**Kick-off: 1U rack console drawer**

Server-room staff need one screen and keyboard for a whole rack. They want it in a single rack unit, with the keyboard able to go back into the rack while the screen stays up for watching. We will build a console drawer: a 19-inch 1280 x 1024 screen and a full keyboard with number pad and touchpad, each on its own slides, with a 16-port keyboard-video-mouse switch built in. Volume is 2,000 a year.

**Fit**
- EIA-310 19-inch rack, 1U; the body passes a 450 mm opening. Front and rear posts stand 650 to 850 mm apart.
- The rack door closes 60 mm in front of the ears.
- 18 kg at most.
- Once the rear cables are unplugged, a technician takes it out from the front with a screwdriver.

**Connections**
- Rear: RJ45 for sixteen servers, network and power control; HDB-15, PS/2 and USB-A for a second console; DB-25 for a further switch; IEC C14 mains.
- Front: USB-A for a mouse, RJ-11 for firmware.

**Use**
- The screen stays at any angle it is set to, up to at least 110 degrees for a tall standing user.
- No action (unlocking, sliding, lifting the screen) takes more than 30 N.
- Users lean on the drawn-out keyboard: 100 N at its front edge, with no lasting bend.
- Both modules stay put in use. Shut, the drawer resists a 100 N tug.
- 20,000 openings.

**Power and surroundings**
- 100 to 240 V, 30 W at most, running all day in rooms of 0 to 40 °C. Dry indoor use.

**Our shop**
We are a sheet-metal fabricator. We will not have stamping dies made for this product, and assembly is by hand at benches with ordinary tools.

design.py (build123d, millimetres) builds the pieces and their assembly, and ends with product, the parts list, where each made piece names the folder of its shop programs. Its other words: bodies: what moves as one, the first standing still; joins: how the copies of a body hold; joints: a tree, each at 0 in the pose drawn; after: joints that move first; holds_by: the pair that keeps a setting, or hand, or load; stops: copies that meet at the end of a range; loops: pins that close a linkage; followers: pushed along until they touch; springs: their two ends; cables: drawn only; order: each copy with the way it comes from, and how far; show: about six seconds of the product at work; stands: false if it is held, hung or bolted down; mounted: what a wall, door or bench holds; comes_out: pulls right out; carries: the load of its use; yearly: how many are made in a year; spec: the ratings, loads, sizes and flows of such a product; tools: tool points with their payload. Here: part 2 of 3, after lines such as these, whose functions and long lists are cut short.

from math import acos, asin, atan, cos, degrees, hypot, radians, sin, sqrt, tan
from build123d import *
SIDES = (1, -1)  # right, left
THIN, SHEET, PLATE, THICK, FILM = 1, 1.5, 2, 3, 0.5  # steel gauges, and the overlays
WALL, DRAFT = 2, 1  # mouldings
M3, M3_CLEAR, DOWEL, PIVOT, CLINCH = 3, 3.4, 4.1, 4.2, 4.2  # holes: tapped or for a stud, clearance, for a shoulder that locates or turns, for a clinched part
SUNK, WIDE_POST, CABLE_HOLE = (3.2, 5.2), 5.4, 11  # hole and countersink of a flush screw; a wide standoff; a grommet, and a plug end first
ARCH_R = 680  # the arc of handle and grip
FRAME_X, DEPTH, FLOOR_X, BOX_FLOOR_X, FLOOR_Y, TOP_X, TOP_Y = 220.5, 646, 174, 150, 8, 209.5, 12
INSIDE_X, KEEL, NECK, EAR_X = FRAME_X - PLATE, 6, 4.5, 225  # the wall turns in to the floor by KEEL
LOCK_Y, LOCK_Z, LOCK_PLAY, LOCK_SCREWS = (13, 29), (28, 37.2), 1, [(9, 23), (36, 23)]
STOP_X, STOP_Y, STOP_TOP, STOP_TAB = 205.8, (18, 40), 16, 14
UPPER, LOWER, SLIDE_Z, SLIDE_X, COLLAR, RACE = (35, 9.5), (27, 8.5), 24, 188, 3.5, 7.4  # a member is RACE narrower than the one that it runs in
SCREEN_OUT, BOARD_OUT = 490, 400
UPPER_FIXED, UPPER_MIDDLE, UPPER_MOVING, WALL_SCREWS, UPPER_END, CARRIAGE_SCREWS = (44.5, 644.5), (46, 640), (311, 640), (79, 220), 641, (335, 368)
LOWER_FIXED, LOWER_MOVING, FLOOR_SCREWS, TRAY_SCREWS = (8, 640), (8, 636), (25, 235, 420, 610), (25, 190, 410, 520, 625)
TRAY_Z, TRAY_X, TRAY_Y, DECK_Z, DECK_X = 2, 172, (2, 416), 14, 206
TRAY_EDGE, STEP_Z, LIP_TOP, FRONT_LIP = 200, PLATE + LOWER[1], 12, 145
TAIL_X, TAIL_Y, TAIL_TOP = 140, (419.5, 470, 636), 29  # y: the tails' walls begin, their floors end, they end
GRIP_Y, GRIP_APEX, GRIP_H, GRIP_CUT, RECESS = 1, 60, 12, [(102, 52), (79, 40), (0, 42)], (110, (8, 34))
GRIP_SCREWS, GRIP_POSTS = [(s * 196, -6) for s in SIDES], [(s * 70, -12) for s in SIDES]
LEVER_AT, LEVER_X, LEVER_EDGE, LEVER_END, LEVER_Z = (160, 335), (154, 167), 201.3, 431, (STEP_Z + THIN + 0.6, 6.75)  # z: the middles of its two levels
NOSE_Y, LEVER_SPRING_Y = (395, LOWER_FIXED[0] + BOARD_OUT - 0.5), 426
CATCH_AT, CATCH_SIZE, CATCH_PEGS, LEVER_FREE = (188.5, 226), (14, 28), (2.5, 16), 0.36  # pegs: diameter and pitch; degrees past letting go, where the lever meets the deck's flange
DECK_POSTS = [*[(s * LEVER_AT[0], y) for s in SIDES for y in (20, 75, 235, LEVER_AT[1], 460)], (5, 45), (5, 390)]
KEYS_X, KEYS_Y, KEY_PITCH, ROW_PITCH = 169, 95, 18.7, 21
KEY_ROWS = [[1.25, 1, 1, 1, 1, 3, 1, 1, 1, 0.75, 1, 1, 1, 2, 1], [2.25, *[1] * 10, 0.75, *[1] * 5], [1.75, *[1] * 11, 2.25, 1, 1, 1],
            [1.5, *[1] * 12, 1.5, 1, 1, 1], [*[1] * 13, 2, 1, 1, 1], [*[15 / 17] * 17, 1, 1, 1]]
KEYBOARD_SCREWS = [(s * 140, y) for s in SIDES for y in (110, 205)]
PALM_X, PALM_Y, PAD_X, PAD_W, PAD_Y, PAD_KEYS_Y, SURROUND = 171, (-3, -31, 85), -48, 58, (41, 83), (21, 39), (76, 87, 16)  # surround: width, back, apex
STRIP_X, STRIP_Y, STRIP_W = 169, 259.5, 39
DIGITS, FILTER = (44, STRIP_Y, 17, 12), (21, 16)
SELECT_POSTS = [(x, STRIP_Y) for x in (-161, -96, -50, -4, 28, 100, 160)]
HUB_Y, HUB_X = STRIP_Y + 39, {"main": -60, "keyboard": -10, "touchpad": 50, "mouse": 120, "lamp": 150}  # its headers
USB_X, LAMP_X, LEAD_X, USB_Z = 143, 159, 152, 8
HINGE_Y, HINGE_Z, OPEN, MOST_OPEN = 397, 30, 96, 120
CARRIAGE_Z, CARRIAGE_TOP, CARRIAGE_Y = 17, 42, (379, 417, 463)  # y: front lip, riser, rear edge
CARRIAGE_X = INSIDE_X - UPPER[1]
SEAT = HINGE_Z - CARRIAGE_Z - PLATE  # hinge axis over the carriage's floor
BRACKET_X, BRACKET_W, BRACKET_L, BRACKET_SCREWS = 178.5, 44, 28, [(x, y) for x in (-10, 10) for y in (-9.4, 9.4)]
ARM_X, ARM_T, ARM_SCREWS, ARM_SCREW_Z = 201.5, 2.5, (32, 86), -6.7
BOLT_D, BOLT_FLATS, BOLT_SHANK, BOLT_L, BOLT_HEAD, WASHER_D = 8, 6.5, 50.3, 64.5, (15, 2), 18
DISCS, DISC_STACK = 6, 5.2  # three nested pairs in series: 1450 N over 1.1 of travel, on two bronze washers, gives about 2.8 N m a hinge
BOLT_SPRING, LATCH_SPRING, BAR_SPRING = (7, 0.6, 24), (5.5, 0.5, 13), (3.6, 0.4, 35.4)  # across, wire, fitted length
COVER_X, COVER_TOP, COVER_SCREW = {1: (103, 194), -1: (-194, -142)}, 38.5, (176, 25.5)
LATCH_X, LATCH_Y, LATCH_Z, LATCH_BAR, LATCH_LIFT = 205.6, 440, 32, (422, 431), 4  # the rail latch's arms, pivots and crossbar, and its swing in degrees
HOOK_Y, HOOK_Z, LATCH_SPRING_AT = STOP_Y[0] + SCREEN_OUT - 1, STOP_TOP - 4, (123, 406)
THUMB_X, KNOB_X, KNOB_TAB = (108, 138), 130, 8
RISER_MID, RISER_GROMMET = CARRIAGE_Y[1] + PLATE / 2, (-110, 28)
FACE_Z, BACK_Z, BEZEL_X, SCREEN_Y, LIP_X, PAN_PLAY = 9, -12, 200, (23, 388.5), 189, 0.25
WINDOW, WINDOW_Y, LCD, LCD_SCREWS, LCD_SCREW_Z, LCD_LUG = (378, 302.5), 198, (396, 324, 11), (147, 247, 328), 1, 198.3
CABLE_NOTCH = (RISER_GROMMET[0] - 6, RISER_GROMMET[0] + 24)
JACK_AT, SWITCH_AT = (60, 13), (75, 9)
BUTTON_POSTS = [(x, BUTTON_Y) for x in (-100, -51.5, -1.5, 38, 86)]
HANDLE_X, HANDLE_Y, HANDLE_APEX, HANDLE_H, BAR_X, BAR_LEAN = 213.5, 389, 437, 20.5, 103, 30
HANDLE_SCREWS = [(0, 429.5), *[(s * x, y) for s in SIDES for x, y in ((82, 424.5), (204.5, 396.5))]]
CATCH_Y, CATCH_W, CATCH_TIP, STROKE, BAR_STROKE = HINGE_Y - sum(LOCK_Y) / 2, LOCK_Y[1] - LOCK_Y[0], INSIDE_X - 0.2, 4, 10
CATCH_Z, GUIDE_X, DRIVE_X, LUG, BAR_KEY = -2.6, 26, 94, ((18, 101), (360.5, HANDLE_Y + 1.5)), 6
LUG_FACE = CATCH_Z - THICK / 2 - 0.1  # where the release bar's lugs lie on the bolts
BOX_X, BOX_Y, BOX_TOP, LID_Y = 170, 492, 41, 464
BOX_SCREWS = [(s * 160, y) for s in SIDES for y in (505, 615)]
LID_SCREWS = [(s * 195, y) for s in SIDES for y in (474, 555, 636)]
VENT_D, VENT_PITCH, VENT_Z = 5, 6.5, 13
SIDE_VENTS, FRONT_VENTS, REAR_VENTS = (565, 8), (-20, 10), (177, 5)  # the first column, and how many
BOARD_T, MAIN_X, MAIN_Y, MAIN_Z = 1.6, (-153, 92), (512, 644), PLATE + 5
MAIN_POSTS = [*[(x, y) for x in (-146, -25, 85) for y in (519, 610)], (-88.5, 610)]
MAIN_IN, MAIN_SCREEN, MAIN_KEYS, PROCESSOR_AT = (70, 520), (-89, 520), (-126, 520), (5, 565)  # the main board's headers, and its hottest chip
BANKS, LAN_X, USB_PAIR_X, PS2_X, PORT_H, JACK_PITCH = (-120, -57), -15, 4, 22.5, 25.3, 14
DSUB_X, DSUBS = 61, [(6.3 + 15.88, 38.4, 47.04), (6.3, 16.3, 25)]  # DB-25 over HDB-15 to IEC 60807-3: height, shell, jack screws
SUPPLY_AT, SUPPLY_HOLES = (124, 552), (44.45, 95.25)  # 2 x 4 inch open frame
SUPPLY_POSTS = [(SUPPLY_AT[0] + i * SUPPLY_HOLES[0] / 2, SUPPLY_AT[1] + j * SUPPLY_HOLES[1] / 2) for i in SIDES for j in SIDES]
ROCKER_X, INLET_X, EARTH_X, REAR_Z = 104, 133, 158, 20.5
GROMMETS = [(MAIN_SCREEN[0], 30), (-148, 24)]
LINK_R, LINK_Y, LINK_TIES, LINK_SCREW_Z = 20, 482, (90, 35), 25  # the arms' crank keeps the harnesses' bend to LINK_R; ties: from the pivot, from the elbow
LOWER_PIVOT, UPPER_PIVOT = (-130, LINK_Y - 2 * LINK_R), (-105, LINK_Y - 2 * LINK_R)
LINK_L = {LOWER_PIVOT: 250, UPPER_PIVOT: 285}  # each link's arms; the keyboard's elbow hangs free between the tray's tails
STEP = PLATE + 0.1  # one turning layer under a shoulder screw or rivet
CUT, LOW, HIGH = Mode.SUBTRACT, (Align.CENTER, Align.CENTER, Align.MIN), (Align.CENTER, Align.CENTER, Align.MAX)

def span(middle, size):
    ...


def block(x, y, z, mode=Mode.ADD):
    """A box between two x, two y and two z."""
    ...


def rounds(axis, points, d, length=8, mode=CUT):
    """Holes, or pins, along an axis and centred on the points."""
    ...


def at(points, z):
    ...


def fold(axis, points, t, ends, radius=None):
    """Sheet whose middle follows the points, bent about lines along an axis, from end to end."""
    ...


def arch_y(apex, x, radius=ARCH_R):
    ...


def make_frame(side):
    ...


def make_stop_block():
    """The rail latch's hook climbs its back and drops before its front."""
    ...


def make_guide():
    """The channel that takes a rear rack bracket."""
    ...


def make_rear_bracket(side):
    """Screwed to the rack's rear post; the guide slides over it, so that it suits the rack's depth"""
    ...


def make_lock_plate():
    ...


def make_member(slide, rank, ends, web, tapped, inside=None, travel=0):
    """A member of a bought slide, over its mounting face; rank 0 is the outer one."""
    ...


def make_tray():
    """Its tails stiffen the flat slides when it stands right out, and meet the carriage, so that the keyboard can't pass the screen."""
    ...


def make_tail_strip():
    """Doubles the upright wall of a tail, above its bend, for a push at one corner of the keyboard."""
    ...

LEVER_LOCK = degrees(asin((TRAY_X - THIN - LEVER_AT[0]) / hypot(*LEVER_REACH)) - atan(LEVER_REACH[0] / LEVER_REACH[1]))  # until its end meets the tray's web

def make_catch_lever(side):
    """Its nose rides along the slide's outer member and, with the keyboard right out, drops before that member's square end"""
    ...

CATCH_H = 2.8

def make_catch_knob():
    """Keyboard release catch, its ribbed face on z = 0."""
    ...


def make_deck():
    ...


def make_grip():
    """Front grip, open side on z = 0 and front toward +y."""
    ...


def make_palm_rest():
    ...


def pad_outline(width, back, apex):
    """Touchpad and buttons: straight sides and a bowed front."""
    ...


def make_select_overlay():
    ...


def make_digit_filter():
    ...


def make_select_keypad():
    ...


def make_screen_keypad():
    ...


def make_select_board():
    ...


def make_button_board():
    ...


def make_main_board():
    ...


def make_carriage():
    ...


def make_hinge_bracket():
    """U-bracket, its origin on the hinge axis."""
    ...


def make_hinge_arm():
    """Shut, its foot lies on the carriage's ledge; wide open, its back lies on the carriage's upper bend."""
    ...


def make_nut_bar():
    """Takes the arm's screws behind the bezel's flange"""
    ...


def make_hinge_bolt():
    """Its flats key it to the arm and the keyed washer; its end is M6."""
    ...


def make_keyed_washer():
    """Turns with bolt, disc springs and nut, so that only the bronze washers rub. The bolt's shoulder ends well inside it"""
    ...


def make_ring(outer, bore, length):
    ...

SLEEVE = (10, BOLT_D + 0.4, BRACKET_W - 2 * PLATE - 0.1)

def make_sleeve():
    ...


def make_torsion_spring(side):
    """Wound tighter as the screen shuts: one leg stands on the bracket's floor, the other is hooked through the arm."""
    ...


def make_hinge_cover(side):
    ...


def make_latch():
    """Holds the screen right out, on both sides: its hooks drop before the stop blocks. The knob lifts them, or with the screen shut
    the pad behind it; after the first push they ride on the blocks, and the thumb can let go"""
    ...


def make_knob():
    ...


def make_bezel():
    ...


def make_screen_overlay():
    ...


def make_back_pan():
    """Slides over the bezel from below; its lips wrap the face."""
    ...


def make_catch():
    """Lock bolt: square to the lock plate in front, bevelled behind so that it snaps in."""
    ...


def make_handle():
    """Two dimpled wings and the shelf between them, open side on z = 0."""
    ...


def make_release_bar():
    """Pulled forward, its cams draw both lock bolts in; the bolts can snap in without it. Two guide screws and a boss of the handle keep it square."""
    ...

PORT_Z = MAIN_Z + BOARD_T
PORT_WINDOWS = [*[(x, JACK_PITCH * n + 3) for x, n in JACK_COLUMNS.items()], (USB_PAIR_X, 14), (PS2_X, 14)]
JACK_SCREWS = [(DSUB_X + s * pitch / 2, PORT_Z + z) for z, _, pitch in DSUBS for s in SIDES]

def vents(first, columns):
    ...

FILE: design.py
def make_box():
    """Air enters its front from the drawer's bay, and leaves by its sides and the wings of its rear wall."""
    t = THIN
    x, low, high, front, rear = BOX_X - t / 2, PLATE + t / 2, BOX_TOP - t / 2, BOX_Y + t / 2, DEPTH - t / 2
    with BuildPart() as box:
        fold("Y", [(-204, high), (-x, high), (-x, low), (x, low), (x, high), (204, high)], t, (BOX_Y + 4, DEPTH - 4))
        fold("X", [(front, BOX_TOP), (front, low), (rear, low), (rear, BOX_TOP)], t, span(0, 2 * BOX_X - 8))
        block(span(0, 2 * INSIDE_X - 2), span(rear, t), (8, BOX_TOP))
        block(span(0, 2 * BOX_X), span(front, t), (8, BOX_TOP))
        for s in SIDES:
            block(span(s * x, t), (BOX_Y + 2, DEPTH - 2), (8, BOX_TOP - 5))  # the walls close the corners
            block((s * 186, s * 204), (LID_Y + 3, BOX_Y + 4), span(high, t))
        rounds("Z", at(LID_SCREWS, high), CLINCH)
        rounds("Z", at(BOX_SCREWS + MAIN_POSTS + SUPPLY_POSTS, low), CLINCH)
        rounds("X", [(s * x, y, z) for s in SIDES for y, z in vents(*SIDE_VENTS)], VENT_D)
        rounds("Y", [(i, front, z) for i, z in vents(*FRONT_VENTS)] + [(s * i, rear, z) for s in SIDES for i, z in vents(*REAR_VENTS)], VENT_D, 2)
        rounds("Y", [(i, front, LINK_SCREW_Z) for i, _ in (LOWER_PIVOT, UPPER_PIVOT)] + [(i, rear, z) for i, z in JACK_SCREWS], 3.2)
        rounds("Y", [(i, front, z) for i, z in GROMMETS], CABLE_HOLE)
        rounds("Y", [(EARTH_X, rear, REAR_Z)], 4)
        for i, width in PORT_WINDOWS:
            block(span(i, width + 0.6), span(rear, 2), span(PORT_Z + PORT_H / 2, PORT_H + 0.6), CUT)
        for z, width, _ in DSUBS:
            block(span(DSUB_X, width + 2.4), span(rear, 2), span(PORT_Z + z, 11), CUT)
        block(span(ROCKER_X, 12.9), span(rear, 2), span(REAR_Z, 19.2), CUT)
        block(span(INLET_X, 27.5), span(rear, 2), span(REAR_Z, 27), CUT)
    return box.part


def make_insulator():
    """Between the mains supply's leads and the box's floor."""
    with BuildPart() as insulator:
        with BuildSketch():
            RectangleRounded(58, 108, 2)
            with GridLocations(*SUPPLY_HOLES, 2, 2):
                Circle(2.4, mode=CUT)
        extrude(amount=FILM)
    return insulator.part


def make_lid():
    z, y = BOX_TOP + THIN / 2, DEPTH + 1.5 * THIN  # its bend begins behind the rear wall, on which it lies
    with BuildPart() as lid:
        fold("X", [(LID_Y, z), (y, z), (y, 36.5)], THIN, span(0, 2 * TOP_X - 1))
        rounds("Z", at(LID_SCREWS, z), M3_CLEAR)
    return lid.part


LOWER_LINK, UPPER_LINK = DECK_Z + 2.1, CARRIAGE_TOP - 4.1  # the faces that lie on the standoffs of deck and carriage
LOWER_ROOT, UPPER_ROOT = LOWER_LINK + STEP, UPPER_LINK - STEP - PLATE  # the rear arms' undersides


def make_link_bracket():
    y, roots = BOX_Y - PLATE / 2, ((LOWER_PIVOT[0], LOWER_ROOT), (UPPER_PIVOT[0], UPPER_ROOT))
    with BuildPart() as bracket:
        block((LOWER_PIVOT[0], UPPER_PIVOT[0]), span(y, PLATE), span(LINK_SCREW_Z, 8))
        for x, z in roots:
            shelf = z - STEP + PLATE / 2
            fold("X", [(y, LINK_SCREW_Z + (4 if shelf < LINK_SCREW_Z else -4)), (y, shelf), (LINK_Y - 7, shelf)], PLATE, span(x, 14))
            rounds("Z", [(x, LINK_Y, shelf)], M3)
            rounds("Y", [(x, y, LINK_SCREW_Z)], M3, 3)
    return bracket.part


def link_ties(length):
    first, last = LINK_TIES[0], length - LINK_TIES[1]
    return first, (first + last) / 2, last


def make_link_arm(length=LINK_L[UPPER_PIVOT]):
    """One arm of a folding cable link. Two meet at their cranked ends, so that ties and harness lie clear of the other arm."""
    run = length - LINK_R
    with BuildPart() as arm:
        with BuildSketch():
            with BuildLine() as middle:
                Line((0, 0), (run, 0))
                JernArc((run, 0), (1, 0), LINK_R, 90)
            SlotArc(middle.wire(), 12)
            with Locations(*[(x, 0) for x in link_ties(length)]):
                SlotOverall(8, 3.2, mode=CUT)
            with Locations((0, 0), (length, LINK_R)):
                Circle(PIVOT / 2, mode=CUT)
        extrude(amount=PLATE / 2, both=True)
    return arm.part


def make_short_link_arm():
    return make_link_arm(LINK_L[LOWER_PIVOT])


# ---------------------------------------------------------------- bought parts
def make_screw(d, length, head=None, shoulder=0, shoulder_d=4):
    """A button head screw, or one with a flat head (across, high) and a shoulder."""
    across, high = head or (1.9 * d, 0.55 * d)
    with BuildPart() as screw:
        Cylinder(across / 2, high, align=LOW)
        fillet(screw.edges().sort_by(Axis.Z)[-1], high * (0.3 if head else 0.8))
        Cylinder(d / 2, length + shoulder, align=HIGH)
        if shoulder:
            Cylinder(shoulder_d / 2, shoulder, align=HIGH)
        with BuildSketch(Plane.XY.offset(high)):
            RegularPolygon(d / 3, 6, major_radius=False)
        extrude(amount=-0.6 * high, mode=CUT)
    return screw.part


def make_flush_screw(length):
    with BuildPart() as screw:
        Cone(M3 / 2, SUNK[1] / 2, (SUNK[1] - M3) / 2, align=HIGH)
        Cylinder(M3 / 2, length, align=HIGH)
        with BuildSketch():
            RegularPolygon(0.75, 6, major_radius=False)
        extrude(amount=-1, mode=CUT)
    return screw.part


def make_rivet():
    """A semi-tubular rivet, set to a height that lets two arms turn."""
    grip = 2 * STEP
    with BuildPart() as rivet:
        Cylinder(4, 1.2, align=LOW)
        Cylinder(2, grip, align=HIGH)
        with Locations((0, 0, -grip)):
            Cylinder(3.2, 0.8, align=HIGH)
    return rivet.part


def make_blind_standoff(length):
    with BuildPart() as standoff:
        Cylinder(WIDE_POST / 2, length, align=HIGH)
        rounds("Z", [(0, 0, -length)], M3, 12)
    return standoff.part


def make_nut(flats, d, height):
    with BuildPart() as nut:
        with BuildSketch():
            RegularPolygon(flats / 2, 6, major_radius=False)
            Circle(d / 2, mode=CUT)
        extrude(amount=height)
    return nut.part


def make_keyboard():
    """Plain caps in six rows"""
    floor, depth, well = TRAY_Z + THIN, 6 * ROW_PITCH, DECK_Z - 4
    with BuildPart() as keyboard:
        block(span(0, 2 * KEYS_X + 1), span(KEYS_Y + depth / 2, depth + 12), (floor + 2.5, DECK_Z - THIN))
        rounds("Z", at(KEYBOARD_SCREWS, floor + 1.5), 10, 3, Mode.ADD)
        block(span(0, 2 * KEYS_X), (KEYS_Y, KEYS_Y + depth), (well, DECK_Z), CUT)
        with BuildSketch(Plane.XY.offset(well)):
            for row, widths in enumerate(KEY_ROWS):
                for k, width in enumerate(widths):
                    with Locations(((sum(widths[:k]) + width / 2 - 9) * KEY_PITCH, KEYS_Y + (row + 0.5) * ROW_PITCH)):
                        Rectangle(width * KEY_PITCH - 1, ROW_PITCH - (1.5 if row < 5 else 6))
        extrude(amount=5.2, taper=18)
        rounds("Z", at(KEYBOARD_SCREWS, floor), M3, 10)
    return keyboard.part


def make_touchpad():
    """Its surround lies on the deck, and its body hangs through; each key stands on a dome switch."""
    with BuildPart() as pad:
        extrude(pad_outline(*SURROUND), 1.2)
        fillet(pad.edges().filter_by(Axis.Z), 3)
        chamfer(pad.edges().group_by(Axis.Z)[-1], 0.4)
        block(span(PAD_X, PAD_W + 4), (PAD_KEYS_Y[0] - 1, PAD_Y[1] + 1), (-5, 0))
        block(span(PAD_X, PAD_W), PAD_Y, (0.6, 2), CUT)
        with BuildSketch(Plane.XY.offset(-1.3)):
            add(pad_outline(PAD_W + 0.6, PAD_KEYS_Y[1] + 0.3, PAD_KEYS_Y[0] - 0.3))
        extrude(amount=3, mode=CUT)
        rounds("Z", [(PAD_X + s * PAD_W / 4, sum(PAD_KEYS_Y) / 2 + 2, -1.3) for s in SIDES], 5, 1, Mode.ADD)
    return pad.part

def make_touchpad_key():
    with BuildPart() as key:
        extrude(Pos(-PAD_X, 0) * pad_outline(PAD_W, *PAD_KEYS_Y[::-1]), 1.1, both=True)
        split(bisect_by=Plane.YZ.offset(0.4))
        fillet(key.edges().filter_by(Axis.Z), 1.5)
    return key.part


def make_lcd():
    """19 inch panel with side inserts, and its controller on the back."""
    w, h, t = LCD
    face = FACE_Z - SHEET
    with BuildPart() as lcd:
        block(span(0, w), span(WINDOW_Y, h), (face - t, face))
        fillet(lcd.edges().filter_by(Axis.Y), 1.2)
        block((-130, 10), (45, 125), (face - t - 6, face - t))
        rounds("X", [(0, y, LCD_SCREW_Z) for y in LCD_SCREWS], 7, 2 * LCD_LUG, Mode.ADD)
        rounds("X", [(s * w / 2, y, LCD_SCREW_Z) for s in SIDES for y in LCD_SCREWS], M3, 9)
    return lcd.part


def modular_port(x, z, way, width=11.9):
    """RJ45 jack to IEC 60603-7 in a face at y = 0, its latch toward way."""
    edge = z + way * 3.4
    block(span(x, width), (-8.9, 0), span(z, 6.8), CUT)
    block(span(x, 6.3), (-11.2, 0), (z - way * 3.4, edge + way * 1.3), CUT)
    block(span(x, 4.06), (-11.2, 0), (edge, edge + way * 3), CUT)
    block(span(x, 6.3), (-11.2, -2.4), (edge, edge + way * 3), CUT)


def shield(width, depth):
    """A connector's shell, with tabs that spring against the bare edges of its window."""
    block(span(0, width), (-depth, 0), (0, PORT_H))
    block(span(0, width + 0.6), (-3, 0), span(PORT_H / 2, 8))


def make_jack_bank(columns):
    with BuildPart() as bank:
        shield(JACK_PITCH * columns + 3, 28)
        for i in range(columns):
            for way in SIDES:
                modular_port(JACK_PITCH * (i - (columns - 1) / 2), PORT_H / 2 + way * 4.8, way)
    return bank.part


def make_firmware_jack():
    with BuildPart() as jack:
        block(span(0, 12), (-13, 0), span(0, 13))
        block(span(0, 17), (-5, -4), span(0, 13))
        modular_port(0, 1.5, -1, 9.9)
    return jack.part


def usb_port(z):
    """USB-A socket in a face at y = 0."""
    block(span(0, 12.5), (-9, 0), span(z, 5.1), CUT)
    block(span(0, 11), (-9, -0.5), span(z + 1, 1.8))


def make_usb_pair():
    with BuildPart() as pair:
        shield(14, 18)
        usb_port(8), usb_port(17)
    return pair.part


def make_usb_socket():
    with BuildPart() as socket:
        block(span(0, 13.3), (-16, 0), span(0, 5.9))
        block(span(0, 16), (0, 0.6), span(0, 7.6))
        block(span(0, 15), (-4, -WALL - 0.2), span(0, 3))  # snap ribs
        block(span(0, 12.5), (0, 1), span(0, 5.1), CUT)
        usb_port(0)
    return socket.part


def make_ps2_pair():
    with BuildPart() as pair:
        shield(14, 20)
        rounds("Y", [(0, 0, z) for z in (6.5, 19)], 9.7, 14)
        rounds("Y", [(0, -4, z) for z in (6.5, 19)], 8, 7, Mode.ADD)
    return pair.part


def make_dsub_pair():
    """Its flanges lie behind the wall, where the jack screws clamp them."""
    with BuildPart() as pair:
        block(span(0, 53), (-20, -THIN), (0, DSUBS[0][0] + 6.3))
        for z, width, screws in DSUBS:
            with BuildSketch(Plane.XZ.offset(THIN)), Locations((0, z)):
                Trapezoid(width, 7.9, 80, rotation=180)
            extrude(amount=-6)
            rounds("Y", [(s * screws / 2, -THIN, z) for s in SIDES], 2.84, 12)
    return pair.part


def make_jack_screw():
    """4-40 UNC."""
    return make_nut(4.8, 2.84, 4.8) + Pos(0, 0, 1) * Cylinder(1.42, 6, align=HIGH)


def make_heat_sink():
    with BuildPart() as sink:
        Box(25, 25, 2, align=LOW)
        with GridLocations(4, 0, 7, 1):
            Box(1, 25, 20, align=LOW)
    return sink.part


def make_lock_nut():
    return make_nut(10, 6, 5.2) + make_ring(9, 6, 7)


def make_coil(across, wire, length):
    return make_ring(across, across - 2 * wire, length)


def make_slide_switch():
    with BuildPart() as switch:
        Box(9, 4, 3, align=LOW)
        block((-2.5, -0.5), span(0, 2), (3, 6))
    return switch.part


def make_inlet():
    """IEC 60320 C14 with its fuse drawer, on a panel face at y = 0."""
    with BuildPart() as inlet:
        block(span(0, 27.5), (-20, 0), span(0, 27))
        block(span(0, 30.5), (0, 2), span(0, 30))
        block(span(0, 28.5), (-4, -THIN), span(0, 8))  # snap ribs
        with BuildSketch(Plane.XZ.offset(-2)):
            with Locations((0, 4)):
                Rectangle(24.25, 16.3)
            chamfer(vertices().group_by(Axis.Y)[-1], 4.5)
        extrude(amount=19, mode=CUT)
        block(span(0, 22), (1.5, 2), (-12, -6), CUT)
        for x, z, tip in ((-7, 2, -2), (7, 2, -2), (0, 6, 1)):
            block(span(x, 2), (-17, tip), span(z, 4))
            block(span(x, 0.8), (-28, -20), span(z, 4.8))
    return inlet.part


def make_rocker():
    with BuildPart() as rocker:
        block(span(0, 19), span(0, 12.7), (-11, 0))
        block(span(0, 21), span(0, 15), (0, 2))
        with BuildSketch(Plane.XZ):
            Polygon((-8.3, 2), (8.3, 2), (8.3, 5), (-8.3, 3), align=None)
        extrude(amount=5, both=True)
        for s in SIDES:
            block(span(s * 3.5, 0.8), span(0, 4.8), (-17, -11))
    return rocker.part


def make_supply():
    with BuildPart() as supply:
        block(span(0, 50.8), span(0, 101.6), (0, BOARD_T))
        block(span(0, 30), span(0, 28), (BOARD_T, 25))
        rounds("Z", [(0, 28, 12), (-8, -26, 12), (8, -26, 12)], 14, 21, Mode.ADD)
        for s in SIDES:
            block(span(0, 16), span(s * 45, 8), (BOARD_T, 12))
        with GridLocations(*SUPPLY_HOLES, 2, 2):
            Cylinder(1.6, 8, mode=CUT)
    return supply.part


def make_grommet(grip):
    with BuildPart() as grommet:
        Cylinder(CABLE_HOLE / 2, grip)
        rounds("Z", [(0, 0, s * (grip + 1.5) / 2) for s in SIDES], CABLE_HOLE + 2.5, 1.5, Mode.ADD)
        rounds("Z", [(0, 0, 0)], 5.5)
    return grommet.part


def make_led():
    with BuildPart() as led:
        Cylinder(1.5, 5.16, align=LOW)
        fillet(led.edges().sort_by(Axis.Z)[-1], 1.4)
        Cylinder(1.9, 1, align=LOW)
        Box(3, 0.5, 4, align=HIGH)
    return led.part


def make_clinch_nut():
    return make_ring(6.3, M3, 1.5) + Pos(0, 0, -0.9) * make_ring(CLINCH, M3, 0.9)


# ---------------------------------------------------------------- places
def elbow(pivot):
    return pivot[0] + LINK_L[pivot], LINK_Y - LINK_R


def outward(side):
    return Rot(0, 90 * side, 0)


UNDER, FRONT, REAR = Rot(180, 0, 0), Rot(90, 0, 0), Rot(-90, 0, 0)
HINGE = Pos(0, HINGE_Y, HINGE_Z)
SCREEN = HINGE * Rot(180 - OPEN, 0, 0)
HANDLE = SCREEN * Pos(0, 0, FACE_Z - SHEET) * Rot(0, 180, 0)
SOCKET = Pos(USB_X, -arch_y(GRIP_APEX, USB_X), USB_Z) * Rot(0, 0, 180 + degrees(asin(USB_X / ARCH_R)))
BRACKET_IN = BRACKET_X - BRACKET_W / 2
DISC_X = [BRACKET_IN - 1 - THICK - k * DISC_STACK / DISCS for k in range(DISCS + 1)]
SELECT_Z, BUTTON_Z = DECK_Z - 5, FACE_Z - 5  # the boards' upper faces
BAR_SPRING_AT = (0, HANDLE_Y + WALL + 0.1, FACE_Z - SHEET - 4.1)
WALL_THREADS, INNER_THREADS = {**dict.fromkeys(WALL_SCREWS, 5), UPPER_END: M3}, dict.fromkeys((*CARRIAGE_SCREWS, LATCH_Y), 4)
FLOOR_THREADS, TRAY_THREADS = dict.fromkeys(FLOOR_SCREWS, M3), dict.fromkeys(TRAY_SCREWS, M3)

if __name__ == "__main__":
    m3x4, m3x5, m3x6, m5x6, low_m3, low_m4 = *(make_screw(3, length) for length in (4, 5, 6)), make_screw(5, 6), make_screw(3, 4, (6, 1)), make_screw(4, 5, (6.5, 1.6))
    wafer, flush, rivet, jack_screw, latch_pivot = make_screw(3, 8, (6, 1.2)), make_flush_screw(6), make_rivet(), make_jack_screw(), make_screw(4, 5.4, (9, 2), 3, 6)
    pivot, root_pivot, guide_pin = make_screw(3, 3, (7, 2), STEP + 0.1), make_screw(3, 3, (12, 2), STEP + 0.1), make_screw(3, 4, (7, 2), THICK + STEP + 0.2)
    clinch_nut, stud, blind_post, deck_post = make_clinch_nut(), Cylinder(M3 / 2, 6, align=LOW), make_blind_standoff(10), make_blind_standoff(DECK_Z - TRAY_Z - THIN)
    post_3, post_4, post_5 = make_ring(WIDE_POST, M3, 3), make_ring(WIDE_POST, M3, 4), make_ring(CLINCH, M3, 5)
    guide, lock_plate, stop, bracket, arm, bolt = make_guide(), make_lock_plate(), make_stop_block(), make_hinge_bracket(), make_hinge_arm(), make_hinge_bolt()
    sleeve, catch, link_arm, coil, bank = make_sleeve(), make_catch(), make_link_arm(), make_coil(*LATCH_SPRING), make_jack_bank(4)
    keyed_washer, catch_knob, pad_key, nut_bar, short_arm = make_keyed_washer(), make_catch_knob(), make_touchpad_key(), make_nut_bar(), make_short_link_arm()
    upper_fixed = make_member(UPPER, 0, UPPER_FIXED, 0, WALL_THREADS, UPPER_MIDDLE, SCREEN_OUT / 2)
    upper_middle = make_member(UPPER, 1, UPPER_MIDDLE, 4.3, {}, UPPER_MOVING, SCREEN_OUT / 2)
    upper_moving = make_member(UPPER, 2, UPPER_MOVING, UPPER[1], INNER_THREADS)
    lower_fixed = make_member(LOWER, 0, LOWER_FIXED, 0, FLOOR_THREADS, LOWER_MOVING, BOARD_OUT)
    lower_moving = make_member(LOWER, 1, LOWER_MOVING, LOWER[1], TRAY_THREADS)
    assembly = Compound(children=[
        Pos() * make_frame(1),  # Right frame-1
        Pos() * make_frame(-1),  # Left frame-1
        *[Pos(s * FRAME_X, 0, SLIDE_Z) * Rot(0, 90 - 90 * s, 0) * guide for s in SIDES],  # Rear guide
        Pos() * make_rear_bracket(1),  # Right rear bracket-1
        Pos() * make_rear_bracket(-1),  # Left rear bracket-1
        *[Pos(s * STOP_X, 0, 0) * stop for s in SIDES],  # Stop block
        *[Pos(s * (INSIDE_X - THICK / 2), 0, 0) * lock_plate for s in SIDES],  # Lock plate
        *[Pos(s * FRAME_X, y, z) * outward(s) * m3x5 for s in SIDES for y, z in LOCK_SCREWS],  # Lock screw
        *[Pos(s * INSIDE_X, 0, SLIDE_Z) * outward(-s) * upper_fixed for s in SIDES],  # Screen slide outer
        *[Pos(s * INSIDE_X, 0, SLIDE_Z) * outward(-s) * upper_middle for s in SIDES],  # Screen slide middle
        *[Pos(s * INSIDE_X, 0, SLIDE_Z) * outward(-s) * upper_moving for s in SIDES],  # Screen slide inner
        *[Pos(s * FRAME_X, y, SLIDE_Z) * outward(s) * m5x6 for s in SIDES for y in WALL_SCREWS],  # Wall screw
        *[Pos(s * FRAME_X, UPPER_END, SLIDE_Z) * outward(s) * flush for s in SIDES],  # Slide screw
        *[Pos(s * SLIDE_X, 0, PLATE) * lower_fixed for s in SIDES],  # Keyboard slide outer
        *[Pos(s * SLIDE_X, 0, PLATE) * lower_moving for s in SIDES],  # Keyboard slide inner
        *[Pos(s * SLIDE_X, y, 0) * UNDER * flush for s in SIDES for y in FLOOR_SCREWS],  # Floor screw

        Pos() * make_tray(),  # Tray-1
        *[Pos(s * (TRAY_EDGE - 1.5 * THIN), 0, 0) * make_tail_strip() for s in SIDES],  # Tail strip
        *[Pos(s * SLIDE_X, y, STEP_Z + THIN) * low_m3 for s in SIDES for y in TRAY_SCREWS],  # Tray screw
        Pos() * make_catch_lever(1),  # Right catch lever-1
        Pos() * make_catch_lever(-1),  # Left catch lever-1
        *[Pos(s * CATCH_AT[0], CATCH_AT[1], LEVER_Z[0] + THIN / 2 + CATCH_H) * UNDER * catch_knob for s in SIDES],  # Catch knob
        *[Pos(s * TAIL_X, LEVER_SPRING_Y, LEVER_Z[1]) * outward(s) * stud for s in SIDES],  # Catch stud
        *[Pos(s * (TAIL_X + THIN), LEVER_SPRING_Y, LEVER_Z[1]) * outward(s) * coil for s in SIDES],  # Catch spring
        Pos() * make_keyboard(),  # Keyboard-1
        *[Pos(x, y, TRAY_Z) * UNDER * low_m3 for x, y in KEYBOARD_SCREWS],  # Keyboard screw
        Pos() * make_deck(),  # Deck-1
        *[Pos(x, y, DECK_Z) * deck_post for x, y in DECK_POSTS],  # Deck standoff
        *[Pos(x, y, TRAY_Z) * UNDER * low_m3 for x, y in DECK_POSTS],  # Deck screw
        *[Pos(x, y, DECK_Z) * UNDER * post_5 for x, y in SELECT_POSTS + GRIP_POSTS],  # Short standoff
        Pos(*LOWER_PIVOT, DECK_Z - THIN) * post_3,  # Keyboard link standoff-1
        Pos(0, 0, SELECT_Z - BOARD_T) * make_select_board(),  # Selection board-1
        Pos(0, 0, SELECT_Z) * make_select_keypad(),  # Selection keypad-1
        *[Pos(x, y, SELECT_Z - BOARD_T) * UNDER * m3x5 for x, y in SELECT_POSTS],  # Selection screw
        Pos(0, 0, DECK_Z) * make_select_overlay(),  # Selection overlay-1
        Pos(*DIGITS[:2], DECK_Z) * make_digit_filter(),  # Digit filter-1
        Pos(0, 0, DECK_Z) * make_palm_rest(),  # Palm rest-1
        Pos(0, 0, DECK_Z) * make_touchpad(),  # Touchpad-1
        *[Pos(PAD_X, 0, DECK_Z + 0.3) * Rot(0, 90 - 90 * s, 0) * pad_key for s in SIDES],  # Touchpad key
        Pos(0, 0, DECK_Z - THIN) * UNDER * make_grip(),  # Grip-1
        *[Pos(x, y, DECK_Z) * wafer for x, y in GRIP_SCREWS],  # Grip screw
        *[Pos(x, y, SELECT_Z - WALL) * UNDER * m3x5 for x, y in GRIP_POSTS],  # Grip post screw
        SOCKET * make_usb_socket(),  # Mouse socket-1
        Pos(LAMP_X, 3.6 - arch_y(GRIP_APEX, LAMP_X), USB_Z) * FRONT * make_led(),  # Power lamp-1

        Pos() * make_carriage(),  # Carriage-1
        *[Pos(s * (CARRIAGE_X - PLATE), y, SLIDE_Z) * outward(-s) * low_m4 for s in SIDES for y in CARRIAGE_SCREWS],  # Carriage screw
        Pos(*UPPER_PIVOT, CARRIAGE_TOP) * UNDER * post_4,  # Screen link standoff-1
        Pos() * make_latch(),  # Rail latch-1
        *[Pos(s * (CARRIAGE_X - PLATE - 3), LATCH_Y, SLIDE_Z) * outward(-s) * latch_pivot for s in SIDES],  # Latch screw
        Pos(*LATCH_SPRING_AT, CARRIAGE_Z) * stud,  # Latch stud-1
        Pos(*LATCH_SPRING_AT, CARRIAGE_Z + PLATE) * coil,  # Latch spring-1
        Pos(KNOB_X, CARRIAGE_Y[0] - THIN - 0.2, LATCH_Z + PLATE / 2) * FRONT * make_knob(),  # Latch knob-1
        *[HINGE * Pos(s * BRACKET_X, 0, 0) * bracket for s in SIDES],  # Hinge bracket
        *[HINGE * Pos(s * BRACKET_X + x, y, PLATE - SEAT) * clinch_nut for s in SIDES for x, y in BRACKET_SCREWS],  # Bracket nut
        *[Pos(s * BRACKET_X + x, HINGE_Y + y, CARRIAGE_Z) * UNDER * flush for s in SIDES for x, y in BRACKET_SCREWS],  # Bracket screw
        *[HINGE * Pos(s * (BRACKET_X - SLEEVE[2] / 2), 0, 0) * outward(s) * sleeve for s in SIDES],  # Sleeve
        HINGE * make_torsion_spring(1),  # Right torsion spring-1
        HINGE * make_torsion_spring(-1),  # Left torsion spring-1
        *[SCREEN * Pos(s * (ARM_X + ARM_T / 2), 0, 0) * arm for s in SIDES],  # Hinge arm
        *[SCREEN * Pos(s * (ARM_X + ARM_T), 0, 0) * outward(s) * bolt for s in SIDES],  # Hinge bolt
        *[HINGE * Pos(s * x, 0, 0) * outward(-s) * make_ring(WASHER_D, BOLT_D + 0.2, 1) for s in SIDES for x in (ARM_X, BRACKET_IN)],  # Friction washer
        *[SCREEN * Pos(s * (BRACKET_IN - 1), 0, 0) * outward(-s) * keyed_washer for s in SIDES],  # Keyed washer
        *[HINGE * Pos(s * x, 0, 0) * outward(-s) * make_ring(WASHER_D, 6.2, DISC_STACK / DISCS) for s in SIDES for x in DISC_X[:-1]],  # Disc spring
        *[HINGE * Pos(s * DISC_X[-1], 0, 0) * outward(-s) * make_lock_nut() for s in SIDES],  # Hinge nut
        Pos() * make_hinge_cover(1),  # Right hinge cover-1
        Pos() * make_hinge_cover(-1),  # Left hinge cover-1
        *[Pos(s * COVER_SCREW[0], CARRIAGE_Y[0] + PLATE, COVER_SCREW[1]) * REAR * clinch_nut for s in SIDES],  # Cover nut
        *[Pos(s * COVER_SCREW[0], CARRIAGE_Y[0] - THIN, COVER_SCREW[1]) * FRONT * m3x5 for s in SIDES],  # Cover screw
        Pos(RISER_GROMMET[0], RISER_MID, RISER_GROMMET[1]) * FRONT * make_grommet(PLATE),  # Grommet-1

        SCREEN * make_bezel(),  # Bezel-1
        SCREEN * make_back_pan(),  # Back pan-1
        SCREEN * make_lcd(),  # LCD panel-1

        *[SCREEN * Pos(s * (BEZEL_X + PAN_PLAY + THIN), y, LCD_SCREW_Z) * outward(s) * m3x6 for s in SIDES for y in LCD_SCREWS],  # Panel screw
        *[SCREEN * Pos(s * (BEZEL_X - SHEET - THICK / 2), 0, 0) * nut_bar for s in SIDES],  # Nut bar
        *[SCREEN * Pos(s * (ARM_X + ARM_T), y, ARM_SCREW_Z) * outward(s) * guide_pin for s in SIDES for y in ARM_SCREWS],  # Arm screw
        *[SCREEN * Pos(x, y, FACE_Z) * UNDER * post_5 for x, y in BUTTON_POSTS],  # Button standoff
        SCREEN * Pos(0, 0, BUTTON_Z - BOARD_T) * make_button_board(),  # Button board-1
        SCREEN * Pos(0, 0, BUTTON_Z) * make_screen_keypad(),  # Screen keypad-1
        SCREEN * Pos(*JACK_AT, FACE_Z) * FRONT * make_firmware_jack(),  # Firmware jack-1
        SCREEN * Pos(*SWITCH_AT, BUTTON_Z) * make_slide_switch(),  # Firmware switch-1
        *[SCREEN * Pos(x, y, BUTTON_Z - BOARD_T) * UNDER * m3x5 for x, y in BUTTON_POSTS],  # Button screw
        SCREEN * Pos(0, 0, FACE_Z) * make_screen_overlay(),  # Screen overlay-1
        HANDLE * make_handle(),  # Handle-1
        *[SCREEN * Pos(x, y, FACE_Z) * wafer for x, y in HANDLE_SCREWS],  # Handle screw
        HANDLE * make_release_bar(),  # Release bar-1
        SCREEN * Pos(BAR_SPRING_AT) * REAR * make_coil(*BAR_SPRING),  # Bar spring-1
        *[SCREEN * Pos(s * GUIDE_X, CATCH_Y, FACE_Z) * blind_post for s in SIDES],  # Catch standoff
        *[SCREEN * Pos(0, CATCH_Y, CATCH_Z) * Rot(0, 90 - 90 * s, 0) * catch for s in SIDES],  # Lock bolt
        SCREEN * Pos(-BOLT_SPRING[2] / 2, CATCH_Y, CATCH_Z) * outward(1) * make_coil(*BOLT_SPRING),  # Bolt spring-1
        *[SCREEN * Pos(s * GUIDE_X, CATCH_Y, LUG_FACE - STEP) * UNDER * guide_pin for s in SIDES],  # Guide screw
        *[SCREEN * Pos(s * DRIVE_X, CATCH_Y, LUG_FACE - STEP) * UNDER * pivot for s in SIDES],  # Drive screw

        Pos() * make_box(),  # Box-1
        *[Pos(x, y, PLATE + THIN) * clinch_nut for x, y in BOX_SCREWS],  # Box nut
        *[Pos(x, y, 0) * UNDER * flush for x, y in BOX_SCREWS],  # Box screw
        *[Pos(x, y, PLATE) * post_5 for x, y in MAIN_POSTS + SUPPLY_POSTS],  # Box standoff
        Pos(0, 0, MAIN_Z) * make_main_board(),  # Main board-1
        Pos(*PROCESSOR_AT, PORT_Z) * Box(20, 20, 1.5, align=LOW),  # Processor-1
        Pos(*PROCESSOR_AT, PORT_Z + 1.5) * make_heat_sink(),  # Heat sink-1
        *[Pos(x, DEPTH, PORT_Z) * bank for x in BANKS],  # Server jacks
        Pos(LAN_X, DEPTH, PORT_Z) * make_jack_bank(1),  # Network jacks-1
        Pos(USB_PAIR_X, DEPTH, PORT_Z) * make_usb_pair(),  # USB sockets-1
        Pos(PS2_X, DEPTH, PORT_Z) * make_ps2_pair(),  # PS2 sockets-1
        Pos(DSUB_X, DEPTH, PORT_Z) * make_dsub_pair(),  # D-sub connectors-1
        *[Pos(x, DEPTH, z) * REAR * jack_screw for x, z in JACK_SCREWS],  # Jack screw
        Pos(*SUPPLY_AT, PLATE + THIN) * make_insulator(),  # Insulator-1
        Pos(*SUPPLY_AT, MAIN_Z) * make_supply(),  # Power supply-1
        *[Pos(x, y, PORT_Z) * m3x5 for x, y in MAIN_POSTS + SUPPLY_POSTS],  # Board screw
        Pos(INLET_X, DEPTH, REAR_Z) * make_inlet(),  # Mains inlet-1
        Pos(ROCKER_X, DEPTH, REAR_Z) * REAR * Rot(0, 0, 90) * make_rocker(),  # Rocker switch-1
        Pos(EARTH_X, DEPTH, REAR_Z) * FRONT * Cylinder(2, 10, align=LOW),  # Earth stud-1
        Pos(EARTH_X, DEPTH - THIN, REAR_Z) * FRONT * make_ring(8, 4.3, 1.2),  # Earth tag-1
        Pos(EARTH_X, DEPTH - THIN - 1.2, REAR_Z) * FRONT * make_nut(7, 4, 3.2),  # Earth nut-1
        *[Pos(x, BOX_Y + THIN / 2, z) * FRONT * make_grommet(THIN) for x, z in GROMMETS],  # Box grommet
        Pos() * make_link_bracket(),  # Link bracket-1
        *[Pos(x, BOX_Y + THIN, LINK_SCREW_Z) * REAR * m3x4 for x, _ in (LOWER_PIVOT, UPPER_PIVOT)],  # Link bracket screw
        Pos(LOWER_PIVOT[0], LINK_Y, LOWER_ROOT + PLATE / 2) * UNDER * short_arm,  # Short link arm-1
        Pos(*LOWER_PIVOT, LOWER_LINK + PLATE / 2) * short_arm,  # Short link arm-2
        Pos(UPPER_PIVOT[0], LINK_Y, UPPER_ROOT + PLATE / 2) * UNDER * link_arm,  # Link arm-1
        Pos(*UPPER_PIVOT, UPPER_LINK - PLATE / 2) * link_arm,  # Link arm-2
        Pos(*elbow(LOWER_PIVOT), LOWER_LINK + 2 * STEP) * rivet,  # Link rivet-1
        Pos(*elbow(UPPER_PIVOT), UPPER_LINK - 2 * STEP) * UNDER * rivet,  # Link rivet-2
        Pos(*LOWER_PIVOT, LOWER_LINK + STEP) * pivot,  # Link screw-1
        Pos(*UPPER_PIVOT, UPPER_LINK - STEP) * UNDER * pivot,  # Link screw-2
        *[Pos(x, LINK_Y, z + STEP) * root_pivot for x, z in ((LOWER_PIVOT[0], LOWER_ROOT), (UPPER_PIVOT[0], UPPER_ROOT))],  # Root screw
        *[Pos(x, y, BOX_TOP - THIN) * UNDER * clinch_nut for x, y in LID_SCREWS],  # Lid nut
        Pos() * make_lid(),  # Lid-1
        *[Pos(x, y, BOX_TOP + THIN) * m3x4 for x, y in LID_SCREWS],  # Lid screw
    ])


def made(folder, material, finish, **more):
    return {"folder": folder, "material": material, "finish": finish, **more}


def bought(name, finish, material, **more):
    return {"bought": name, "finish": finish, "material": material, **more}


def thread(male, start, end, pitch=0.5, d=3):
    return [{"male": male, "d": d, "pitch": pitch, "from": [0, 0, start], "to": [0, 0, end]}]


def collars(tapped, start, way):
    return [{"male": False, "d": d, "pitch": {3: 0.5, 4: 0.7, 5: 0.8}[d], "from": [0, y, start], "to": [0, y, start + way * COLLAR]} for y, d in tapped.items()]


def screw(name, *threads, **more):
    return bought(name, ZINC, "steel", threads=thread(True, *threads), **more)


def standard(name, *pieces, **more):
    return {piece: {"bought": name, **more} for piece in pieces}


def some(name, last, first=1):
    return [f"{name}-{i}" for i in range(first, last + 1)]


def one(*names):
    return [f"{name}-1" for name in names]


def put(copies, way, travel=60):
    return {"put": copies if isinstance(copies, list) else [copies], "from": way, "travel": travel}


def on_screen(x, y, z):
    return (SCREEN * Pos(x, y, z)).position


def wire(d, colour, *through):
    return {"d": d, "finish": f"{colour} plastic", "through": [list(point) for point in through]}


X, Y, Z = Vector(1, 0, 0), Vector(0, 1, 0), Vector(0, 0, 1)
UP, FACE = (on_screen(*way) - on_screen(0, 0, 0) for way in (Y, Z))  # up the screen, and out of its face
STEEL, STRONG, BLACK, GREY, ZINC, DARK = "steel DC01", "structural steel S355", "#17171a paint", "#454853 paint", "zinc steel", "#2b2c30 plastic"
UPPER_SLIDE, LOWER_SLIDE = "sequenced three-member ball slide 35 x 9.5 x 600, 490 travel", "ball slide 27 x 8.5 x 632 for flat mounting, 400 travel"
TOUCHPAD, GALVANISED = "two-button touchpad module 5 V 0.1 W", "galvanised steel DX51D"
HANDS = [(1, 1, "Right", "right"), (2, -1, "Left", "left")]
LINK_ARMS = [(1, "keyboard", "Short link arm", Z), (2, "screen", "Link arm", -Z)]  # and the side that the rear arm lies on
OUT, LIFTED, LOCKED = {"screen slide": SCREEN_OUT}, {"rail latch": LATCH_LIFT}, {f"{hand} catch": -LEVER_LOCK for *_, hand in HANDS}


def share(name, count, i):
    """The copies of the right (1) or the left (2) side."""
    return some(name, count * i, count * (i - 1) + 1)


def members(slide, i, *ranks):
    return [f"{slide} slide {rank}-{i}" for rank in ranks]


def frame_steps(i, s, hand):
    return [put(f"{hand} frame-1", Z), put(f"Rear guide-{i}", X * s), put(f"Stop block-{i}", Z), put(f"Lock plate-{i}", -Y), put(share("Lock screw", 2, i), X * s)]


def hinge_steps(i, s, hand):
    outer, inner = share("Friction washer", 2, i)
    return [{"group": f"{hand} coil", "steps": [put(f"{hand} torsion spring-1", Z), put(f"Sleeve-{i}", -X * s)]},
            put(f"Hinge bracket-{i}", Z), put(share("Bracket nut", 4, i), Z), put(f"@{hand} coil", Z), put(outer, X * s), put(f"Hinge arm-{i}", X * s), put(f"Hinge bolt-{i}", X * s, 70),
            *[put(copy, -X * s, 20) for copy in (inner, f"Keyed washer-{i}", *share("Disc spring", DISCS, i), f"Hinge nut-{i}")]]


def link_joints(name, pivot, z, module):
    return ([{"name": f"{name} root", "type": "hinge", "on": "frame", "moves": f"{name} rear arm", "at": [pivot[0], LINK_Y, z], "axis": Z},
             {"name": f"{name} elbow", "type": "hinge", "on": f"{name} rear arm", "moves": f"{name} front arm", "at": [*elbow(pivot), z], "axis": Z}],
            {"between": [f"{name} front arm", module], "at": [*pivot, z], "axis": Z})


def down_tray(x):
    """From the grip's notch, under the keyboard."""
    return ([x, GRIP_Y, DECK_Z - 2.5], Y), ([x, KEYS_Y - 15, LEAD_Z], Y), ([x, STRIP_Y - 30, LEAD_Z], Y)


def to_hub(header, *through, pin=0, d=2):
    """A lead along the tray's floor to a header at the selection board's rear edge."""
    x = HUB_X[header] + pin
    return wire(d, "grey", *[("keyboard", *point) for point in (*through, ([x - 8, HUB_Y + 10, LEAD_Z], Y), ([x, HUB_Y + 14, SELECT_Z + 1], -Y), ([x, HUB_Y + 2, SELECT_Z + 1], -Y))])


def along_link(name, pivot, rear_z, front_z):
    """From the box, tied along both arms, with a free loop inside the elbow."""
    first, _, last = (pivot[0] + x for x in link_ties(LINK_L[pivot]))
    return [*[(f"{name} rear arm", [x, LINK_Y, rear_z], X) for x in (first, last)], *[(f"{name} front arm", [x, pivot[1], front_z], -X) for x in (last, first)]]


LINKS = [link_joints("keyboard link", LOWER_PIVOT, LOWER_LINK, "keyboard"), link_joints("screen link", UPPER_PIVOT, UPPER_LINK, "carriage")]
TAB_Y, MAINS_Y, OUT_Y, LEAD_Z = DEPTH - 27, SUPPLY_AT[1] + 45, SUPPLY_AT[1] - 45, TRAY_Z + THIN + 1.2
SOCKET_END, LAMP_Y, PANEL_PLUG = (SOCKET * Pos(0, -16, 0)).position, 7 - arch_y(GRIP_APEX, LAMP_X), (45, BACK_Z + 5.5)
# The screen's harness turns into the hinge's axis and runs along it, so that tilting only twists it
TO_SCREEN = [("frame", [*MAIN_SCREEN, PORT_Z], Z), ("frame", [GROMMETS[0][0], BOX_Y, GROMMETS[0][1]], -Y), *along_link("screen link", UPPER_PIVOT, UPPER_ROOT - 2.6, UPPER_ROOT - 0.4),
             ("carriage", [RISER_GROMMET[0] + LINK_R, UPPER_PIVOT[1] - 3, RISER_GROMMET[1]], -X), ("carriage", [RISER_GROMMET[0], RISER_MID, RISER_GROMMET[1]], -Y),
             *[("screen", on_screen(x, 1, -1.5), X) for x in (RISER_GROMMET[0] + LINK_R, CABLE_NOTCH[1] + 60)]]

product = {
    "name": "Dual-rail LCD KVM console drawer",
    "yearly": 2000,
    "pieces": {
        "Right frame": made("right_frame", STRONG, BLACK), "Left frame": made("left_frame", STRONG, BLACK), "Rear guide": made("rear_guide", STEEL, BLACK),
        "Right rear bracket": made("right_rear_bracket", STRONG, ZINC), "Left rear bracket": made("left_rear_bracket", STRONG, ZINC),
        "Lock plate": made("lock_plate", STEEL, ZINC), "Stop block": made("stop_block", STEEL, BLACK), "Tray": made("tray", STRONG, BLACK),
        "Tail strip": made("tail_strip", STRONG, BLACK), "Deck": made("deck", STEEL, GREY),
        "Right catch lever": made("right_catch_lever", STEEL, ZINC), "Left catch lever": made("left_catch_lever", STEEL, ZINC),
        "Catch knob": made("catch_knob", "ABS", "#8a8d94 plastic"), "Grip": made("grip", "ABS", DARK), "Palm rest": made("palm_rest", "PC", "#74767e plastic"),
        "Selection overlay": made("selection_overlay", "PET", "#cfd0d2 plastic"), "Screen overlay": made("screen_overlay", "PET", "#cfd0d2 plastic"),
        "Digit filter": made("digit_filter", "PC", "clear #4a1014 plastic"),
        "Selection keypad": made("selection_keypad", "silicone", "#bfc2c7 rubber"), "Screen keypad": made("screen_keypad", "silicone", "#9aa0aa rubber"),
        "Selection board": made("selection_board", "FR4", "green"), "Button board": made("button_board", "FR4", "green"), "Main board": made("main_board", "FR4", "green"),
        "Carriage": made("carriage", STRONG, GREY), "Rail latch": made("rail_latch", STEEL, ZINC), "Latch knob": made("latch_knob", "ABS", "#cfd0d2 plastic"),
        **{name: made(folder, "spring steel", "blackened steel") for name, folder in (
            ("Latch spring", "latch_spring"), ("Catch spring", "latch_spring"), ("Bolt spring", "bolt_spring"), ("Bar spring", "bar_spring"),
            ("Right torsion spring", "right_torsion_spring"), ("Left torsion spring", "left_torsion_spring"))},
        "Hinge bracket": made("hinge_bracket", STRONG, ZINC), "Nut bar": made("nut_bar", STEEL, ZINC), "Hinge arm": made("hinge_arm", STRONG, "black zinc steel"),
        "Hinge bolt": made("hinge_bolt", "cold-heading steel C10C", ZINC), "Keyed washer": made("keyed_washer", STRONG, ZINC), "Sleeve": made("sleeve", STRONG, ZINC),
        "Right hinge cover": made("right_hinge_cover", STEEL, BLACK), "Left hinge cover": made("left_hinge_cover", STEEL, BLACK),
        "Bezel": made("bezel", STEEL, GREY), "Back pan": made("back_pan", STEEL, GREY), "Lock bolt": made("lock_bolt", STEEL, ZINC),
        "Handle": made("handle", "ABS", DARK), "Release bar": made("release_bar", "acetal (POM)", "#3c3d42 plastic"),
        "Box": made("box", GALVANISED, BLACK), "Lid": made("lid", GALVANISED, BLACK), "Insulator": made("insulator", "PC V0", "black plastic"),
        "Link bracket": made("link_bracket", STEEL, ZINC), "Link arm": made("link_arm", STEEL, ZINC), "Short link arm": made("short_link_arm", STEEL, ZINC),
        "Screen slide outer": bought(UPPER_SLIDE, ZINC, "steel", threads=collars(WALL_THREADS, 0, 1)), "Screen slide middle": bought(UPPER_SLIDE, ZINC, "steel"),
        "Screen slide inner": bought(UPPER_SLIDE, ZINC, "steel", threads=collars(INNER_THREADS, UPPER[1], -1)),
        "Keyboard slide outer": bought(LOWER_SLIDE, ZINC, "steel", threads=collars(FLOOR_THREADS, 0, 1)),
        "Keyboard slide inner": bought(LOWER_SLIDE, ZINC, "steel", threads=collars(TRAY_THREADS, LOWER[1], -1)),
        "LCD panel": bought("19 inch TFT panel 1280 x 1024 with controller and LED driver, 12 V 14 W", "#0c0c0e plastic", "glass", grams=1750, threads=[
            {"male": False, "d": 3, "pitch": 0.5, "from": [s * LCD_LUG, y, LCD_SCREW_Z], "to": [s * (LCD[0] / 2 - 4.5), y, LCD_SCREW_Z]} for s in SIDES for y in LCD_SCREWS]),
        "Keyboard": bought("low-profile USB keyboard module with number pad, 5 V 0.2 W", "#36373b plastic", "ABS", grams=420, threads=[
            {"male": False, "d": 3, "pitch": 0.5, "from": [x, y, TRAY_Z + THIN], "to": [x, y, TRAY_Z + THIN + 5]} for x, y in KEYBOARD_SCREWS]),
        "Touchpad": bought(TOUCHPAD, "#7d7f86 plastic", "ABS", grams=20), "Touchpad key": bought(TOUCHPAD, "#c3cad4 plastic", "ABS", grams=1),
        "Mouse socket": bought("snap-in USB-A socket with lead", "nickel", "steel", grams=4),
        "Power lamp": {"bought": "LED 3", "finish": "#9fd0ff plastic"},
        "Firmware jack": bought("RJ-11 jack, through-board", "black plastic", "PBT", grams=2),
        "Firmware switch": bought("slide switch SPDT 12 V 0.1 A", "black plastic", "PBT", grams=1),
        "Processor": bought("KVM-over-IP processor chip LQFP-144, 3.3 V 1.8 W", "black plastic", "PBT", grams=1.3),
        "Heat sink": bought("extruded heat sink 25 x 25 x 20 with thermal tape", "black anodised aluminium", "aluminium"),
        "Server jacks": bought("shielded RJ45 jack 2 x 4 with panel tabs", "nickel", "PBT", grams=38),
        "Network jacks": bought("shielded RJ45 jack 2 x 1 with magnetics and panel tabs", "nickel", "PBT", grams=11),
        "USB sockets": bought("stacked USB-A socket with panel tabs", "nickel", "PBT", grams=6), "PS2 sockets": bought("stacked PS/2 socket with panel tabs", "nickel", "PBT", grams=8),
        "D-sub connectors": bought("stacked DB-25 and HDB-15 connector, 15.88 apart", "nickel", "PBT", grams=30, threads=[
            {"male": False, "d": 2.84, "pitch": 0.635, "from": [x - DSUB_X, -THIN, z - PORT_Z], "to": [x - DSUB_X, -THIN - 6, z - PORT_Z]} for x, z in JACK_SCREWS]),
        "Jack screw": bought("D-sub jack screw 4-40 x 5", "nickel", "brass", threads=thread(True, 0, -5, 0.635, 2.84)),
        "Power supply": bought("open-frame power supply 2 x 4 in, 100-240 V in, 12 V 40 W out, 88% efficient", "#2f6b3a plastic", "FR4", grams=130),
        "Mains inlet": bought("snap-in IEC 60320 C14 inlet with fuse T2A 250 V", "black plastic", "PA6 V0", grams=16),
        "Rocker switch": {"bought": "SWITCH rocker"}, "Earth stud": {"bought": "STUD M4x10"}, "Earth nut": {"bought": "ISO4032 M4"},
        "Earth tag": bought("toothed ring terminal M4", "tin", "brass"),  # the frames lie on bare zinc lands of the box; the drawers are bonded through their boards' screws and harnesses
        "Lid screw": screw("button head screw M3 x 4, serrated under the head for earthing", 0, -4),
        "Grommet": bought("split rubber grommet 11 x 2", "black rubber", "rubber"), "Box grommet": bought("split rubber grommet 11 x 1", "black rubber", "rubber"),
        **standard("ISO7380 M3x5", "Lock screw", "Selection screw", "Grip post screw", "Button screw", "Board screw", "Cover screw"),

        "Link bracket screw": {"bought": "ISO7380 M3x4"}, "Panel screw": {"bought": "ISO7380 M3x6"}, "Wall screw": {"bought": "ISO7380 M5x6", "finish": ZINC},
        **dict.fromkeys(("Tray screw", "Keyboard screw", "Deck screw"), screw("low-head screw M3 x 4, head 6 x 1", 0, -4)),
        "Carriage screw": screw("low-head screw M4 x 5, head 6.5 x 1.6", 0, -5, 0.7, 4),

        **dict.fromkeys(("Floor screw", "Slide screw", "Bracket screw", "Box screw"), screw("small-head countersunk screw M3 x 6, head 5.2, with locking patch", -1.1, -6)),
        **dict.fromkeys(("Grip screw", "Handle screw"), screw("wafer head thread-forming screw 3 x 8", 0, -8, -1.3)),
        **dict.fromkeys(("Drive screw", "Link screw"), screw("shoulder screw M3, shoulder 4 x 2.2, with locking patch", -2.2, -5.2)),
        "Root screw": screw("shoulder screw M3, shoulder 4 x 2.2, head 12, with locking patch", -2.2, -5.2),
        **dict.fromkeys(("Guide screw", "Arm screw"), screw("shoulder screw M3, shoulder 4 x 5.3, with locking patch", -5.3, -9.3)),
        "Latch screw": screw("shoulder screw M4, shoulder 6 x 3, with locking patch", -3, -8.4, 0.7, 4),
        "Link rivet": bought("semi-tubular rivet 4, set to a grip of 4.2", ZINC, "steel", set=True),
        **standard("STANDOFF M3x5", "Short standoff", "Button standoff", "Box standoff"),
